Customers with small milling machines and rotary tables keep asking for a manual zero-point clamping plate. They have no air or oil line at the table and want to swap vises and pallets in seconds. Plan on 1,500 a year. The operator stands at the front with a 6 mm hex key and must clamp and release from there, clockwise for tight, in 3.5 turns at most. I want at least 16 kN total pull-down at no more than 20 N m. Somebody will lean on the key, so 30 N m mustn't break anything. It has to stay tight with the key out, pull down a fixture that hangs 1 mm high, and put it back within 0.02 mm.

The fixtures have four 16 mm pull studs, 60 HRC, on a 52 mm square, for 16 H6 bores 21 mm deep. The stud groove runs from 8.6 to 14.6 mm (±0.1) under the seating face, with 45 degree flanks and an 11 mm neck. Some fixtures also need M5 threads, 10 mm deep, on a 30 mm square. The machine side has M10 tapped holes on an 82 mm square for ISO 4762 screws, a 20 mm spigot 3 mm high in the centre, and a 10 mm diamond pin 8 mm high, 41 mm to the right. A probe with a 4 mm ball has to find work zero in the middle, and it should be obvious where.

Keep it within 125 x 125 x 28 mm and 2.2 kg, with nothing proud of the top or base. It lives in coolant and chips: it must blow clean, nobody should dig chips out of the mounting screws, and it gets greased on the machine. We have the usual workholding shop, with lathes, mills, grinders and wire erosion, plus outside foundries, forges, press shops, moulders, heat treaters and coaters.

# The design

**What the brief comes down to**

I design for 18 kN, which leaves a margin over 16 kN. That is 4.5 kN down on each stud. On a 45 degree flank it is also 4.5 kN sideways, so each bore must hold its stud against a push as well as locate it. The pull closes inside plate and fixture, so the mounting screws don't carry it.

**Design decisions**

1. **Two opposed slides on one screw.** Each slide grips two studs. The front thread is left-handed and the rear right-handed, so turning the key draws both slides to the middle and their thrusts cancel as tension in the screw. The alternative is one long slide for all four studs, with a screw collar bearing on the body. At 16 kN the thrust is 12.8 kN. The thread takes 13 N m and a collar of 7 mm mean radius adds 12.8 × 0.12 × 7 = 11 N m. That makes 24 N m, over the limit.

2. **A screw that floats.** Only the slides' threads carry the screw. The slide that touches first waits for the other, so both pull equally. Each slide has 0.2 mm of play in its pocket to centre itself between its studs.

3. **Blind pockets with a web between them.** A through slot would be simpler to cut, but the roof over the slides is only 4.1 mm thick. The 4.5 mm deep centre bore would break through it, and the M5 holes need 10 mm of thread. Two pockets 34 mm deep leave a 40 mm web for both.

4. **Pocket shape and height.** Each pocket is 41.1 x 17.8 mm with round ends, its axis 12 mm above the base. The round end is widest beside the lower flank of the stud groove and breaks 2.55 mm into the 16 mm bore there. The slide reaches the stud through this window.

5. **Two lands in each stud bore.** The top 5.5 mm stays a full ring above the window and locates the stud. A second land, from 15.1 mm down, backs the stud's head. The wedge pushes between the two, so the stud can't tilt away. The bore is relieved to 16.6 mm between them, and a 15 degree ramp leads the head into the lower land.

6. **Hollow wedges.** The wedge face stands at 22 degrees to the travel and 45 degrees to the top face. Contact is a line 2.1 mm long, loaded, friction aside, by 4.5 × √2 = 6.4 kN, or 3,000 N/mm. A straight wedge on the stud's flank (relative radius 10 mm) would see √(3,000 × 115,000 / (π × 10)) = 3,300 MPa, about where 57 HRC steel starts to yield under the surface. A hollow cone of 15 mm round the stud's 8 mm doubles the relative radius to 21 mm and gives 2,300 MPa.

7. **Travel.** The open wedges stand 0.3 mm off the studs' path. They touch after 4.3 mm, which is 2.9 turns at 1.5 mm a turn. The stroke is 6 mm, and the last 1.7 mm takes up another 0.8 mm of flank height for tolerance and wear.

8. **M12 x 1.5 thread.** Its lead angle is 2.5 degrees against a friction angle of about 8, so it holds with the key out. Each kN of thrust costs 5.51 × tan(10.4°) = 1.0 N m. I estimate 7.2 kN a slide for 18 kN of pull, with friction of 0.12, so the key needs about 15 N m. An M10 thread would leave only 0.6 mm over the corners of the hex socket; M12 leaves 1.6 mm.

9. **Stops.** Two 6 mm dowels a slide, half sunk in the pocket's side walls, stand in notches in the slide. They end the travel both ways. The notch ends meet the pin at 40 degrees and press it into the wall.

10. **Chips, coolant and grease.** Each stud bore drains through a 5.5 mm hole into a channel in the base that leads out at the left side. A chute ahead of each slide opens into the same channel, and 3 mm stays free between a fully closed slide and the pocket's floor. Caps with O-rings cover the mounting screws. A grease hole in each end of the drive screw feeds the slide threads.

11. **Size.** The 21 mm stud bore plus a 4 mm floor, thinned to 1.5 mm over the drain channels, gives 25 mm of height. The 108 mm sides leave 4.25 mm outside the screw counterbores. Mass rules out using the whole footprint: at 125 mm square the plate would gain about 0.8 kg and pass 2.2 kg.

**Making, at 1,500 a year**

Dies and moulds don't pay at this number, and the faces that matter need grinding anyway.

- **Body:** stainless 420 against coolant, milled in four set-ups, vacuum hardened to 52 HRC, then ground on both faces and in the locating bores. A soft aluminium body would be scored by 60 HRC studs. The pocket's 8.9 mm end radius admits a 16 mm cutter, so 34 mm is little over two diameters deep. Threads are tapped before hardening.
- **Slides:** D2 tool steel, milled, tapped, hardened to 57 HRC, ground, lapped on the wedges and coated with titanium nitride. Tempering at 530 °C keeps them hard through coating at 450 °C.
- **Drive screw:** 42CrMo4, turned and threaded from both ends, drilled, broached, hardened and blackened.
- **Caps and centre plug:** 6061 aluminium, turned from bar and anodised red.
- **Bought:** four ISO 8735 dowels 6 x 20 with M4 pulling threads, and four 15 x 1.5 nitrile O-rings.

**Assembly**

1. Bond the plug to the floor of the centre bore.
2. Grease the threads, wedges and pockets. Pass the screw through the web, socket to the front.
3. Start both slides on the screw together and turn until they are flush with the sides.
4. Press in the stop pins from below, pulling thread outward, to 0.3 mm inside the base.
5. Fit the O-rings to the caps. Press the caps in once the plate is bolted to the machine.

**Check against the brief**

- **Envelope 125 x 125 x 28 mm:** met. The plate is 108 x 110 x 25 mm over the screw ends, and 112 mm with the screw floated fully to one side.
- **Mass 2.2 kg:** met, about 1.8 kg.
- **Nothing proud of top or base:** met. Caps lie 0.2 mm under the top, pins 0.3 mm inside the base.
- **Studs, M5 threads, M10 pattern, spigot and pin:** met, as given. The spigot has 3.5 mm of depth for its 3 mm, the pin 10 mm for its 8 mm.
- **Work zero:** met. A 20 H7 bore, 3.5 mm deep to a red disc. A 4 mm ball can touch the wall down to 1.5 mm, past the 0.5 mm lead-in.
- **Front key, clockwise:** met. Only the front end has a socket.
- **3.5 turns:** met, 3.0 to contact with the groove at its deepest. The half turn left moves each slide 0.7 mm, and the screw stretches only about 0.03 mm. A swap in seconds is yet to be timed.
- **16 kN at 20 N m:** to be tested. The estimate is 18 kN at 15 N m, and it depends on friction and so on grease.
- **30 N m breaks nothing:** to be tested. The socket sees about 190 MPa of shear, which is safe: quenched and tempered 42CrMo4 yields in shear at about 520 MPa. Wedge pressure rises by √2 to about 3,300 MPa, where the wedges may begin to yield, so 30 N m is no working torque, and if the test marks the wedges, the hollow's 15 mm radius must come closer to the stud's 8 mm to lower the pressure. With no studs in, the stop pins take the load instead, so the test must cover them too. Their strength at about 9.7 kN each (7.4 kN along the travel, met at 40 degrees), and that of the 4.1 mm roof at 18 kN a slide, have to be worked out first.
- **Tight with the key out:** met by the thread angle; vibration is to be tested.
- **Fixture 1 mm high:** met. The crest clears a stud standing 1.3 mm high, or 1.2 mm at the groove's tolerance.
- **Return within 0.02 mm:** to be tested on a master pallet.
- **Blows clean:** to be tested. The stud bores are unsealed and need blowing out before each loading.
- **Screw heads free of chips:** met by the sealed caps.
- **Greasing on the machine:** met. Threads are fed through the screw, the front one from the front and the rear one from the back, wedges are reached through the stud bores, and closing the empty plate bares 6 mm of each guide.

**Trade-offs I accept**

- Only 2.0 mm of steel remains above and below the screw passage, at the centre bore and the spigot bore.
- Round the ends of each chute, less than 1 mm of steel is left between pocket and drain channel. The slides press up on the roof, so no clamping load goes there.
- The centre bore takes seating area from the middle of the top face, so fixtures must seat around it.
- The plate must come off the machine before the slides can be taken out.
- A key that runs its full 4 turns has found no studs at all, but a single missing stud gives no such sign. The operator has to look at the studs before loading.

design.py (build123d, millimetres) builds the pieces and their assembly, and ends with product, the parts list, where each made piece names the folder of its shop programs. Its other words: bodies: what moves as one, the first standing still; joins: how the copies of a body hold; joints: a tree, each at 0 in the pose drawn; stops: copies that meet at the end of a range; couples: gears, screws, belts and cables; order: each copy with the way it comes from, and how far; show: about six seconds of the product at work; stands: false if it is held, hung or bolted down; mounted: what a wall, door or bench holds; yearly: how many are made in a year; spec: the ratings, loads, sizes and flows of such a product.

FILE: design.py
"""Manual zero-point clamping plate, 52 mm system: one screw draws two wedge slides into four pull studs."""
from math import cos, radians, sin, tan

from build123d import *


# Body
SIDE, HEIGHT, CORNER, EDGE = 108, 25, 5, 1
BREAK = 0.3  # broken edges
ROOT = 0.5  # inside corners of hardened pieces
STUD_PITCH, STUD_D, STUD_LEAD, LAND = 52, 16, 1, 5.5  # zero 52 plate: four bores 16 H6
STUD_DEPTH = 21
RELIEF_D, RELIEF_H = 16.6, 8.5  # between the locating land and the land that backs the stud's head
RAMP_H = (RELIEF_D - STUD_D) / 2 / tan(radians(15))  # leads the stud's head into the lower land
DRAIN_D, DRAIN_SINK = 5.5, 9.5
CHANNEL_W, CHANNEL_H = 10, 2.5  # in the base, from the drains out to the left side
CHUTE_L, CHUTE_H = 30, 5  # opens the room ahead of each slide into its channel
MOUNT_PITCH, MOUNT_D, HEAD_D = 82, 11, 17.5  # for ISO 4762 M10
HEAD_DEPTH, HEAD_H, MOUNT_SINK = 17.2, 10, 12  # the cap lies on the screw's head, 0.2 under the top face
RING_LEAD, RING_ANGLE = 1.2, 20  # lead-in for the cap's O-ring
DOWEL_X, DOWEL_D, DOWEL_DEPTH = 41, 10, 10  # 10 H7 in the base: sets the plate's angle on the machine
CENTRING_DEPTH = 3.5  # 20 H7 in the base, in line with the datum bore: centres the plate on the machine
INDEX_PITCH, INDEX_D, INDEX_SINK = 30, 5, 6.5
INDEX_THREAD, INDEX_DEPTH = 10, 13
M5_CORE, DRILL_POINT = 4.2, 140
DATUM_D, DATUM_LEAD = 20, 0.5  # 20 H7, probed as the work zero with a ball of 4 at most
DATUM_DEPTH = 4.5
AXIS_Z = 12
POCKET_W, POCKET_H = 41.1, 17.8
POCKET_DEPTH, WEB_HOLE = 34, 13

# The fixture's pull studs are 16 across and 60 HRC, with a groove 6 wide: neck 11, both flanks 45 degrees
FLANK_DEPTH = 14.6  # from the top face to the groove's lower edge, +-0.1

# Slides: the wedges touch after 2.9 of the screw's 4 turns; the rest takes up 0.8 of flank height
PLAY = 0.2  # lets a slide centre itself between its two studs
SLIDE_W, SLIDE_H, SLIDE_EDGE = POCKET_W - PLAY, POCKET_H - PLAY, 0.5
STROKE, LOCK = 6, 4.3  # from stop to stop; until the wedges touch
CHIP_ROOM = 3  # left between a closed slide and the pocket's floor
SLIDE_L = POCKET_DEPTH - STROKE - CHIP_ROOM
WEDGE_ANGLE = 22  # to the travel, where the stud touches
WEDGE_R = 15  # the wedge is a hollow cone that cradles the stud's flank: its radius at the stud's rim
WEDGE_BITE, WEDGE_GAP = 1.5, 0.3  # the crest's reach into the groove when locked; off the stud's path when open
WEDGE_H, WEDGE_LAND = 2.5, 1.2  # the slope under and over the crest; the crest's width
CREST_Z = HEIGHT - FLANK_DEPTH + WEDGE_BITE - AXIS_Z - PLAY / 2  # under load the slide lies against the pocket's roof

# Stops at both ends of the stroke: two pins a slide, each half sunk in the pocket's side wall, which backs it
STOP_X, STOP_Y = 20.5, 42.5
STOP_D, STOP_L, STOP_SUNK = 6, 20, 0.3  # ISO 8735 6 m6 x 20
STOP_HOLE, STOP_DEPTH = STOP_D - 0.02, 21  # 6 R6, a press fit
STOP_TIP, STOP_PULL_D, STOP_PULL_DEPTH = 0.5, 4, 6  # M4, to draw the pin
NOTCH_R, NOTCH_ANGLE = 4, 40  # the notch's ends meet the pin at this angle and press it into the wall
STOPS = [(x, y) for y in (-STOP_Y, STOP_Y) for x in (-STOP_X, STOP_X)]

# Drive screw
SCREW_L, THREAD_D, SCREW_EDGE = 110, 12, 1
LEAD, THREAD_L = 1.5, 35  # M12x1.5, left-hand in front and right-hand behind
THREAD_SINK = 12.4
NECK_D, NECK_L, NECK_RAMP, NECK_R = 9.7, 5.2, 30, 0.8  # DIN 76-A undercut
SOCKET_AF, SOCKET_SINK, SINK_ANGLE = 6.05, 9, 118  # for an ISO 2936 key of 6
SOCKET_DEPTH, PILOT_D, PILOT_DEPTH = 8, 6.1, 10
GREASE_D, GREASE_DEPTH = 3, 20  # in each end, for the pointed nozzle of a grease gun
OUTLET_D, OUTLET_DEPTH = 2, 18  # from there into the slide's thread

# Caps and plug
CAP_D, CAP_HOLE = HEAD_D - 0.2, 3  # M3, to draw the cap
CAP_H, CAP_THREAD, CAP_DEPTH, M3_CORE = 7, 4.5, 5.3, 2.5  # the hole is blind, so that the cap seals
RING_BORE, RING_CORD = 15, 1.5
GLAND_D, GLAND_W, GLAND_Z = 15.1, 2, 4  # squeezes the O-ring by a fifth
PLUG_D, PLUG_H = DATUM_D - 0.2, 1  # passes the ground wall freely, and is bonded to the floor with epoxy

ON_END, HANGING = (Align.CENTER, Align.CENTER, Align.MIN), (Align.CENTER, Align.CENTER, Align.MAX)


def square(pitch):
    return [(x * pitch / 2, y * pitch / 2) for x, y in ((-1, -1), (1, -1), (1, 1), (-1, 1))]


def point_length(d):
    return d / 2 / tan(radians(DRILL_POINT / 2))


def wedge_cones():
    """The x and y of the axis, and the crest's radius, of the lead-in round the open stud and of the wedge."""
    x, y = STUD_PITCH / 2, (SIDE - STUD_PITCH) / 2
    offset, a = WEDGE_R - STUD_D / 2, radians(WEDGE_ANGLE)
    return (x, y, STUD_D / 2 + WEDGE_GAP), (x + offset * cos(a), y - LOCK + offset * sin(a), WEDGE_R - WEDGE_BITE)


def notch_centres():
    """The x of a slide's stop notch, and the y of the centres of its outer and inner end."""
    shift, a, y = NOTCH_R - STOP_D / 2, radians(NOTCH_ANGLE), SIDE / 2 - STOP_Y
    return STOP_X + shift * sin(a), y - STROKE + shift * cos(a), y - shift * cos(a)


def drilled(d, depth):
    """A blind hole with its drill point, downward from the origin."""
    with BuildPart() as hole:
        with BuildSketch(Plane.XZ):
            Polygon((0, 0), (0, -depth - point_length(d)), (d / 2, -depth), (d / 2, 0), align=None)
        revolve()
    return hole.part


def bored(d, depth, lead, angle=45):
    """A flat-bottomed bore with a lead-in and a root radius, downward from the origin."""
    mouth = d / 2 + lead * tan(radians(angle))
    with BuildPart() as bore:
        with BuildSketch(Plane.XZ) as section:
            Polygon((0, 0), (0, -depth), (d / 2, -depth), (d / 2, -lead), (mouth, 0), align=None)
            fillet(section.vertices().group_by(Axis.Y)[0].sort_by(Axis.X)[-1], ROOT)
        revolve()
    return bore.part


def milled(length, depth):
    """A round-ended slot of the channel's width along x, with a root radius, upward from the origin."""
    with BuildPart() as slot:
        with BuildSketch():
            SlotOverall(length, CHANNEL_W)
        extrude(amount=depth)
        fillet(slot.edges().group_by(Axis.Z)[-1], ROOT)
    return slot.part


def make_body():
    stud_bore, datum_bore = bored(STUD_D, STUD_DEPTH, STUD_LEAD), bored(DATUM_D, DATUM_DEPTH, DATUM_LEAD)
    head_bore, index_hole = bored(HEAD_D, HEAD_DEPTH, RING_LEAD, RING_ANGLE), drilled(M5_CORE, INDEX_DEPTH)
    centring_bore = bored(DATUM_D, CENTRING_DEPTH, BREAK)
    channel, chute = milled(SIDE + CHANNEL_W, CHANNEL_H), milled(CHUTE_L, CHUTE_H)
    with BuildPart() as body:
        with BuildSketch() as outline:
            Rectangle(SIDE, SIDE)
            chamfer(outline.vertices(), CORNER)
        extrude(amount=HEIGHT)
        chamfer(body.edges().filter_by(Plane.XY), EDGE)

        # A slide pocket in front and behind, and the screw's passage through the web between them
        with BuildSketch(Plane.XZ.offset(SIDE / 2), Plane.XZ.rotated((0, 0, 180)).offset(SIDE / 2)):
            with Locations((0, AXIS_Z)):
                SlotOverall(POCKET_W, POCKET_H)
        extrude(amount=-POCKET_DEPTH, mode=Mode.SUBTRACT)
        front, front_floor, rear_floor, rear = body.faces().filter_by(Plane.XZ).sort_by(Axis.Y)
        chamfer(front.inner_wires()[0].edges() + rear.inner_wires()[0].edges(), BREAK)
        fillet(front_floor.edges() + rear_floor.edges(), ROOT)
        with Locations((0, 0, AXIS_Z)):
            Cylinder(WEB_HOLE / 2, SIDE, rotation=(90, 0, 0), mode=Mode.SUBTRACT)

        # Stud bores: each opens into a pocket by a window
        with Locations(Plane.XY.offset(HEIGHT)), Locations(*square(STUD_PITCH)):
            add(stud_bore, mode=Mode.SUBTRACT)
        with Locations(Plane.XY.offset(HEIGHT - LAND - RELIEF_H)), Locations(*square(STUD_PITCH)):
            Cylinder(RELIEF_D / 2, RELIEF_H, align=ON_END, mode=Mode.SUBTRACT)
            Cone(STUD_D / 2, RELIEF_D / 2, RAMP_H, align=HANGING, mode=Mode.SUBTRACT)
        with Locations(Plane.XY.offset(HEIGHT - STUD_DEPTH)), Locations(*square(STUD_PITCH)):
            CounterSinkHole(DRAIN_D / 2, DRAIN_SINK / 2, HEIGHT - STUD_DEPTH, DRILL_POINT)

        # Mounting holes, orientation holes and the datum bore
        with Locations(Plane.XY.offset(HEIGHT - HEAD_DEPTH)), Locations(*square(MOUNT_PITCH)):
            CounterSinkHole(MOUNT_D / 2, MOUNT_SINK / 2, HEIGHT - HEAD_DEPTH, 90)
        with Locations(Plane.XY.offset(HEIGHT)):
            with Locations(*square(MOUNT_PITCH)):
                add(head_bore, mode=Mode.SUBTRACT)
            with Locations(*square(INDEX_PITCH)):
                CounterSinkHole(INDEX_D / 2, INDEX_SINK / 2, INDEX_THREAD, 90)
                add(index_hole, mode=Mode.SUBTRACT)
            add(datum_bore, mode=Mode.SUBTRACT)

        # Base: a channel under each pair of drains, a chute from each pocket, holes for the stop pins and the dowel
        with Locations((0, -STUD_PITCH / 2), (0, STUD_PITCH / 2)):
            add(chute, mode=Mode.SUBTRACT)
            with Locations(((STUD_PITCH - SIDE) / 2, 0)):
                add(channel, mode=Mode.SUBTRACT)
        for places, d, depth in ((STOPS, STOP_HOLE, STOP_DEPTH), ([(DOWEL_X, 0)], DOWEL_D, DOWEL_DEPTH)):
            hole = drilled(d, depth)
            with Locations(Plane.XY.rotated((180, 0, 0))), Locations(*places):
                add(hole, mode=Mode.SUBTRACT)
                CounterSinkHole(d / 2, d / 2 + BREAK, depth, 90)
        add(centring_bore, rotation=(180, 0, 0), mode=Mode.SUBTRACT)
    return body.part


def stud_room(r):
    """What is cut away round a crest of radius r: room for the stud's head, wedge face, crest, and the slope over it."""
    back, top = r + WEDGE_H, CREST_Z + WEDGE_LAND
    with BuildPart() as room:
        with BuildSketch(Plane.XZ):
            Polygon((0, -SLIDE_H), (back, -SLIDE_H), (back, CREST_Z - WEDGE_H), (r, CREST_Z), (r, top),
                    (back, top + WEDGE_H), (back, SLIDE_H), (0, SLIDE_H), align=None)
        revolve()
    return room.part


def make_slide():
    """Origin on the screw's axis in the outer face; it clamps toward +y. The two differ in the thread's hand."""
    rooms = [(x, y, stud_room(r)) for x, y, r in wedge_cones()]
    with BuildPart() as slide:
        with BuildSketch(Plane.XZ):
            SlotOverall(SLIDE_W, SLIDE_H)
        extrude(amount=-SLIDE_L)
        chamfer(slide.edges().filter_by(Plane.XZ), SLIDE_EDGE)
        with Locations(Plane.XZ, Plane((0, SLIDE_L, 0), z_dir=(0, 1, 0))):
            CounterSinkHole(THREAD_D / 2, THREAD_SINK / 2, SLIDE_L, 90)

        # Each inner corner: a lead-in that draws a high stud down, then the wedge
        for x, y, room in rooms:
            with Locations((-x, y), (x, y)):
                add(room, mode=Mode.SUBTRACT)

        # A notch in each side, for the stop pins
        x, outer, inner = notch_centres()
        with BuildSketch():
            with Locations((-x, (outer + inner) / 2), (x, (outer + inner) / 2)):
                SlotCenterToCenter(inner - outer, 2 * NOTCH_R, rotation=90)
        extrude(amount=SLIDE_H, both=True, mode=Mode.SUBTRACT)
    return slide.part


def make_drive_screw():
    """Along z, origin in the middle; the left-hand thread and the only socket are at +z, so clockwise clamps."""
    end, run_out = SCREW_L / 2, SCREW_L / 2 - THREAD_L
    ramp = (THREAD_D - NECK_D) / 2 / tan(radians(NECK_RAMP))
    pilot, grease_hole = drilled(PILOT_D, PILOT_DEPTH), drilled(GREASE_D, GREASE_DEPTH)
    with BuildPart() as screw:
        with BuildSketch(Plane.XZ) as half:
            Polygon((0, 0), (THREAD_D / 2, 0), (THREAD_D / 2, run_out - NECK_L), (NECK_D / 2, run_out - NECK_L),
                    (NECK_D / 2, run_out - ramp), (THREAD_D / 2, run_out), (THREAD_D / 2, end - SCREW_EDGE),
                    (THREAD_D / 2 - SCREW_EDGE, end), (0, end), align=None)
            fillet(half.vertices().group_by(Axis.X)[1], NECK_R)
        revolve()
        with Locations((0, 0, end)):
            add(grease_hole, mode=Mode.SUBTRACT)
        with BuildSketch(Plane.YZ), Locations((0, end - OUTLET_DEPTH)):
            Circle(OUTLET_D / 2)
        extrude(amount=THREAD_D, mode=Mode.SUBTRACT)
        mirror(about=Plane.XY)
        with Locations((0, 0, end)):
            add(pilot, mode=Mode.SUBTRACT)
            CounterSinkHole(PILOT_D / 2, SOCKET_SINK / 2, PILOT_DEPTH, SINK_ANGLE)
        with BuildSketch(Plane.XY.offset(end)):
            RegularPolygon(SOCKET_AF / 2, 6, major_radius=False)
        extrude(amount=-SOCKET_DEPTH, mode=Mode.SUBTRACT)
    return screw.part


def make_cap():
    core_hole = drilled(M3_CORE, CAP_DEPTH)
    with BuildPart() as cap:
        Cylinder(CAP_D / 2, CAP_H, align=ON_END)
        chamfer(cap.edges().filter_by(GeomType.CIRCLE).sort_by(Axis.Z)[-1], BREAK)
        with BuildSketch(Plane.XY.offset(GLAND_Z - GLAND_W / 2)):
            Circle(CAP_D / 2)
            Circle(GLAND_D / 2, mode=Mode.SUBTRACT)
        extrude(amount=GLAND_W, mode=Mode.SUBTRACT)
        with Locations((0, 0, CAP_H)):
            Hole(CAP_HOLE / 2, CAP_THREAD)
            add(core_hole, mode=Mode.SUBTRACT)
    return cap.part


def make_centre_plug():
    with BuildPart() as plug:
        Cylinder(PLUG_D / 2, PLUG_H, align=ON_END)
        chamfer(plug.edges().filter_by(GeomType.CIRCLE).sort_by(Axis.Z)[0], ROOT)
    return plug.part


def make_stop_pin():
    with BuildPart() as pin:
        Cylinder(STOP_D / 2, STOP_L, align=ON_END)
        chamfer(pin.edges().filter_by(GeomType.CIRCLE), STOP_TIP)
        Cylinder(STOP_PULL_D / 2, STOP_PULL_DEPTH, align=ON_END, mode=Mode.SUBTRACT)
    return pin.part


def make_o_ring():
    with BuildPart() as ring:
        Torus((RING_BORE + RING_CORD) / 2, RING_CORD / 2)
    return ring.part


if __name__ == "__main__":
    slide, stop, cap, ring = make_slide(), make_stop_pin(), make_cap(), make_o_ring()
    seat = HEIGHT - HEAD_DEPTH + HEAD_H
    assembly = Compound(children=[
        Location() * make_body(),  # Body-1
        Location((0, -SIDE / 2, AXIS_Z)) * slide,  # Front slide-1
        Location((0, SIDE / 2, AXIS_Z), (0, 0, 180)) * slide,  # Rear slide-1
        Location((0, 0, AXIS_Z), (90, 0, 0)) * make_drive_screw(),  # Drive screw-1
        *[Location((x, y, STOP_SUNK)) * stop for x, y in STOPS],  # Stop pin
        Location((0, 0, HEIGHT - DATUM_DEPTH)) * make_centre_plug(),  # Centre plug-1
        *[Location((x, y, seat)) * cap for x, y in square(MOUNT_PITCH)],  # Cap
        *[Location((x, y, seat + GLAND_Z)) * ring for x, y in square(MOUNT_PITCH)],  # O-ring
    ])


def drive_thread(male, start, end):
    return {"male": male, "d": THREAD_D, "pitch": LEAD, "from": start, "to": end}


PULL, THRUST = 18000, 7200  # N on four studs; N along each slide for that, at 15 N m on the key
KEY_LIMIT = 30  # N m, either way
CORNERS = range(1, 5)
FULL_TURN = 360 * STROKE / LEAD
SLIDE = {"material": "tool steel D2", "finish": "#f0c850 pvd",  # titanium nitride
         "threads": [drive_thread(False, [0, 0, 0], [0, SLIDE_L, 0])]}
RED = {"material": "aluminium 6061-T6", "finish": "#e0404c anodised aluminium"}

product = {
    "name": "Zero-point clamping plate 52, 108 x 108 x 25",
    "yearly": 1500,
    "pieces": {
        "Body": {"folder": "body", "material": "stainless steel 420", "finish": "stainless steel"},
        "Front slide": {"folder": "front_slide", **SLIDE},
        "Rear slide": {"folder": "rear_slide", **SLIDE},
        "Drive screw": {"folder": "drive_screw", "material": "alloy steel 42CrMo4", "finish": "blackened steel",
                        "threads": [drive_thread(True, [0, 0, s * SCREW_L / 2], [0, 0, s * (SCREW_L / 2 - THREAD_L)])
                                    for s in (1, -1)]},
        "Cap": {"folder": "cap", **RED},
        "Centre plug": {"folder": "centre_plug", **RED},
        "Stop pin": {"bought": f"hardened dowel pin {STOP_D} m6 x {STOP_L} with M{STOP_PULL_D} pulling thread, ISO 8735",
                     "material": "hardened steel, 60 HRC", "finish": "ground steel", "grams": 4},
        "O-ring": {"bought": f"ORING {RING_BORE}x{RING_CORD}", "material": "rubber NBR"},
    },
    "bodies": {"frame": ["Body-1"], "screw": ["Drive screw-1"], "front": ["Front slide-1"], "rear": ["Rear slide-1"]},
    # Each cap is held by its squeezed O-ring's friction, and comes out again
    "joins": [["Centre plug-1", "Body-1", "glue"],
              *[[f"{piece}-{i}", "Body-1", "press"] for piece in ("Stop pin", "O-ring") for i in CORNERS]],
    "joints": [
        # The slides' threads carry the screw, not the body: it floats up to 3 along its axis, so that both
        # slides pull equally, and their stops keep it in
        {"name": "key", "type": "hinge", "on": "frame", "moves": "screw", "at": [0, 0, AXIS_Z], "axis": [0, 1, 0],
         "range": [0, FULL_TURN]},
        {"name": "front wedge", "type": "slide", "on": "frame", "moves": "front", "at": [0, -SIDE / 2, AXIS_Z],
         "axis": [0, 1, 0], "range": [0, STROKE]},
        {"name": "rear wedge", "type": "slide", "on": "frame", "moves": "rear", "at": [0, SIDE / 2, AXIS_Z],
         "axis": [0, -1, 0], "range": [0, STROKE]},
    ],
    "couples": [
        {"follows": "front wedge", "drive": "key", "ratio": LEAD / 360, "between": ["Front slide-1", "Drive screw-1"],
         "left": True},
        {"follows": "rear wedge", "drive": "key", "ratio": LEAD / 360, "between": ["Rear slide-1", "Drive screw-1"]},
    ],
    "stops": [{"joint": f"{end.lower()} wedge", "at": at, "between": [f"{end} slide-1", f"Stop pin-{i}"]}
              for end, pins in (("Front", (1, 2)), ("Rear", (3, 4))) for i in pins for at in (0, STROKE)],
    "order": [
        {"put": ["Body-1"]},
        {"put": ["Centre plug-1"], "from": [0, 0, 1], "travel": 10},
        {"put": ["Drive screw-1"], "from": [0, -1, 0], "travel": SCREW_L + 5},
        # Both slides are started on the screw's ends together and drawn in by turning it
        {"put": ["Front slide-1"], "from": [0, -1, 0], "travel": SLIDE_L + 5},
        {"put": ["Rear slide-1"], "from": [0, 1, 0], "travel": SLIDE_L + 5},
        {"put": [f"Stop pin-{i}" for i in CORNERS], "from": [0, 0, -1], "travel": STOP_L + 5},
        *[{"group": f"cap {i}", "steps": [{"put": [f"Cap-{i}"]}, {"put": [f"O-ring-{i}"], "from": [0, 0, 1], "travel": 6}]}
          for i in CORNERS],
        # In use the caps go in after the machine's four M10 screws, which are no part of the plate
        *[{"put": [f"@cap {i}"], "from": [0, 0, 1], "travel": CAP_H + 5} for i in CORNERS],
    ],
    "show": [{"move": {"key": FULL_TURN}, "seconds": 3}, {"move": {"key": 0}, "seconds": 3}],
    "stands": False,
    "mounted": ["Body-1"],
    "spec": {
        "size": [SIDE, SCREW_L, HEIGHT], "grams": 1900,
        "mates": [["Body-1", "zero 52 plate"]],
        # The thrust acts only over the last tenths of the travel, once the wedges touch the studs
        "work": [{"drive": "key", "by": "hand", "out": out, "travel": STROKE, "newtons": THRUST}
                 for out in ("front wedge", "rear wedge")],
        "loads": [{"joint": "key", "newton_metres": KEY_LIMIT},
                  *[{"on": copy, "newtons": PULL / 2, "way": [0, 0, 1]} for copy in ("Front slide-1", "Rear slide-1")]],
    },
}
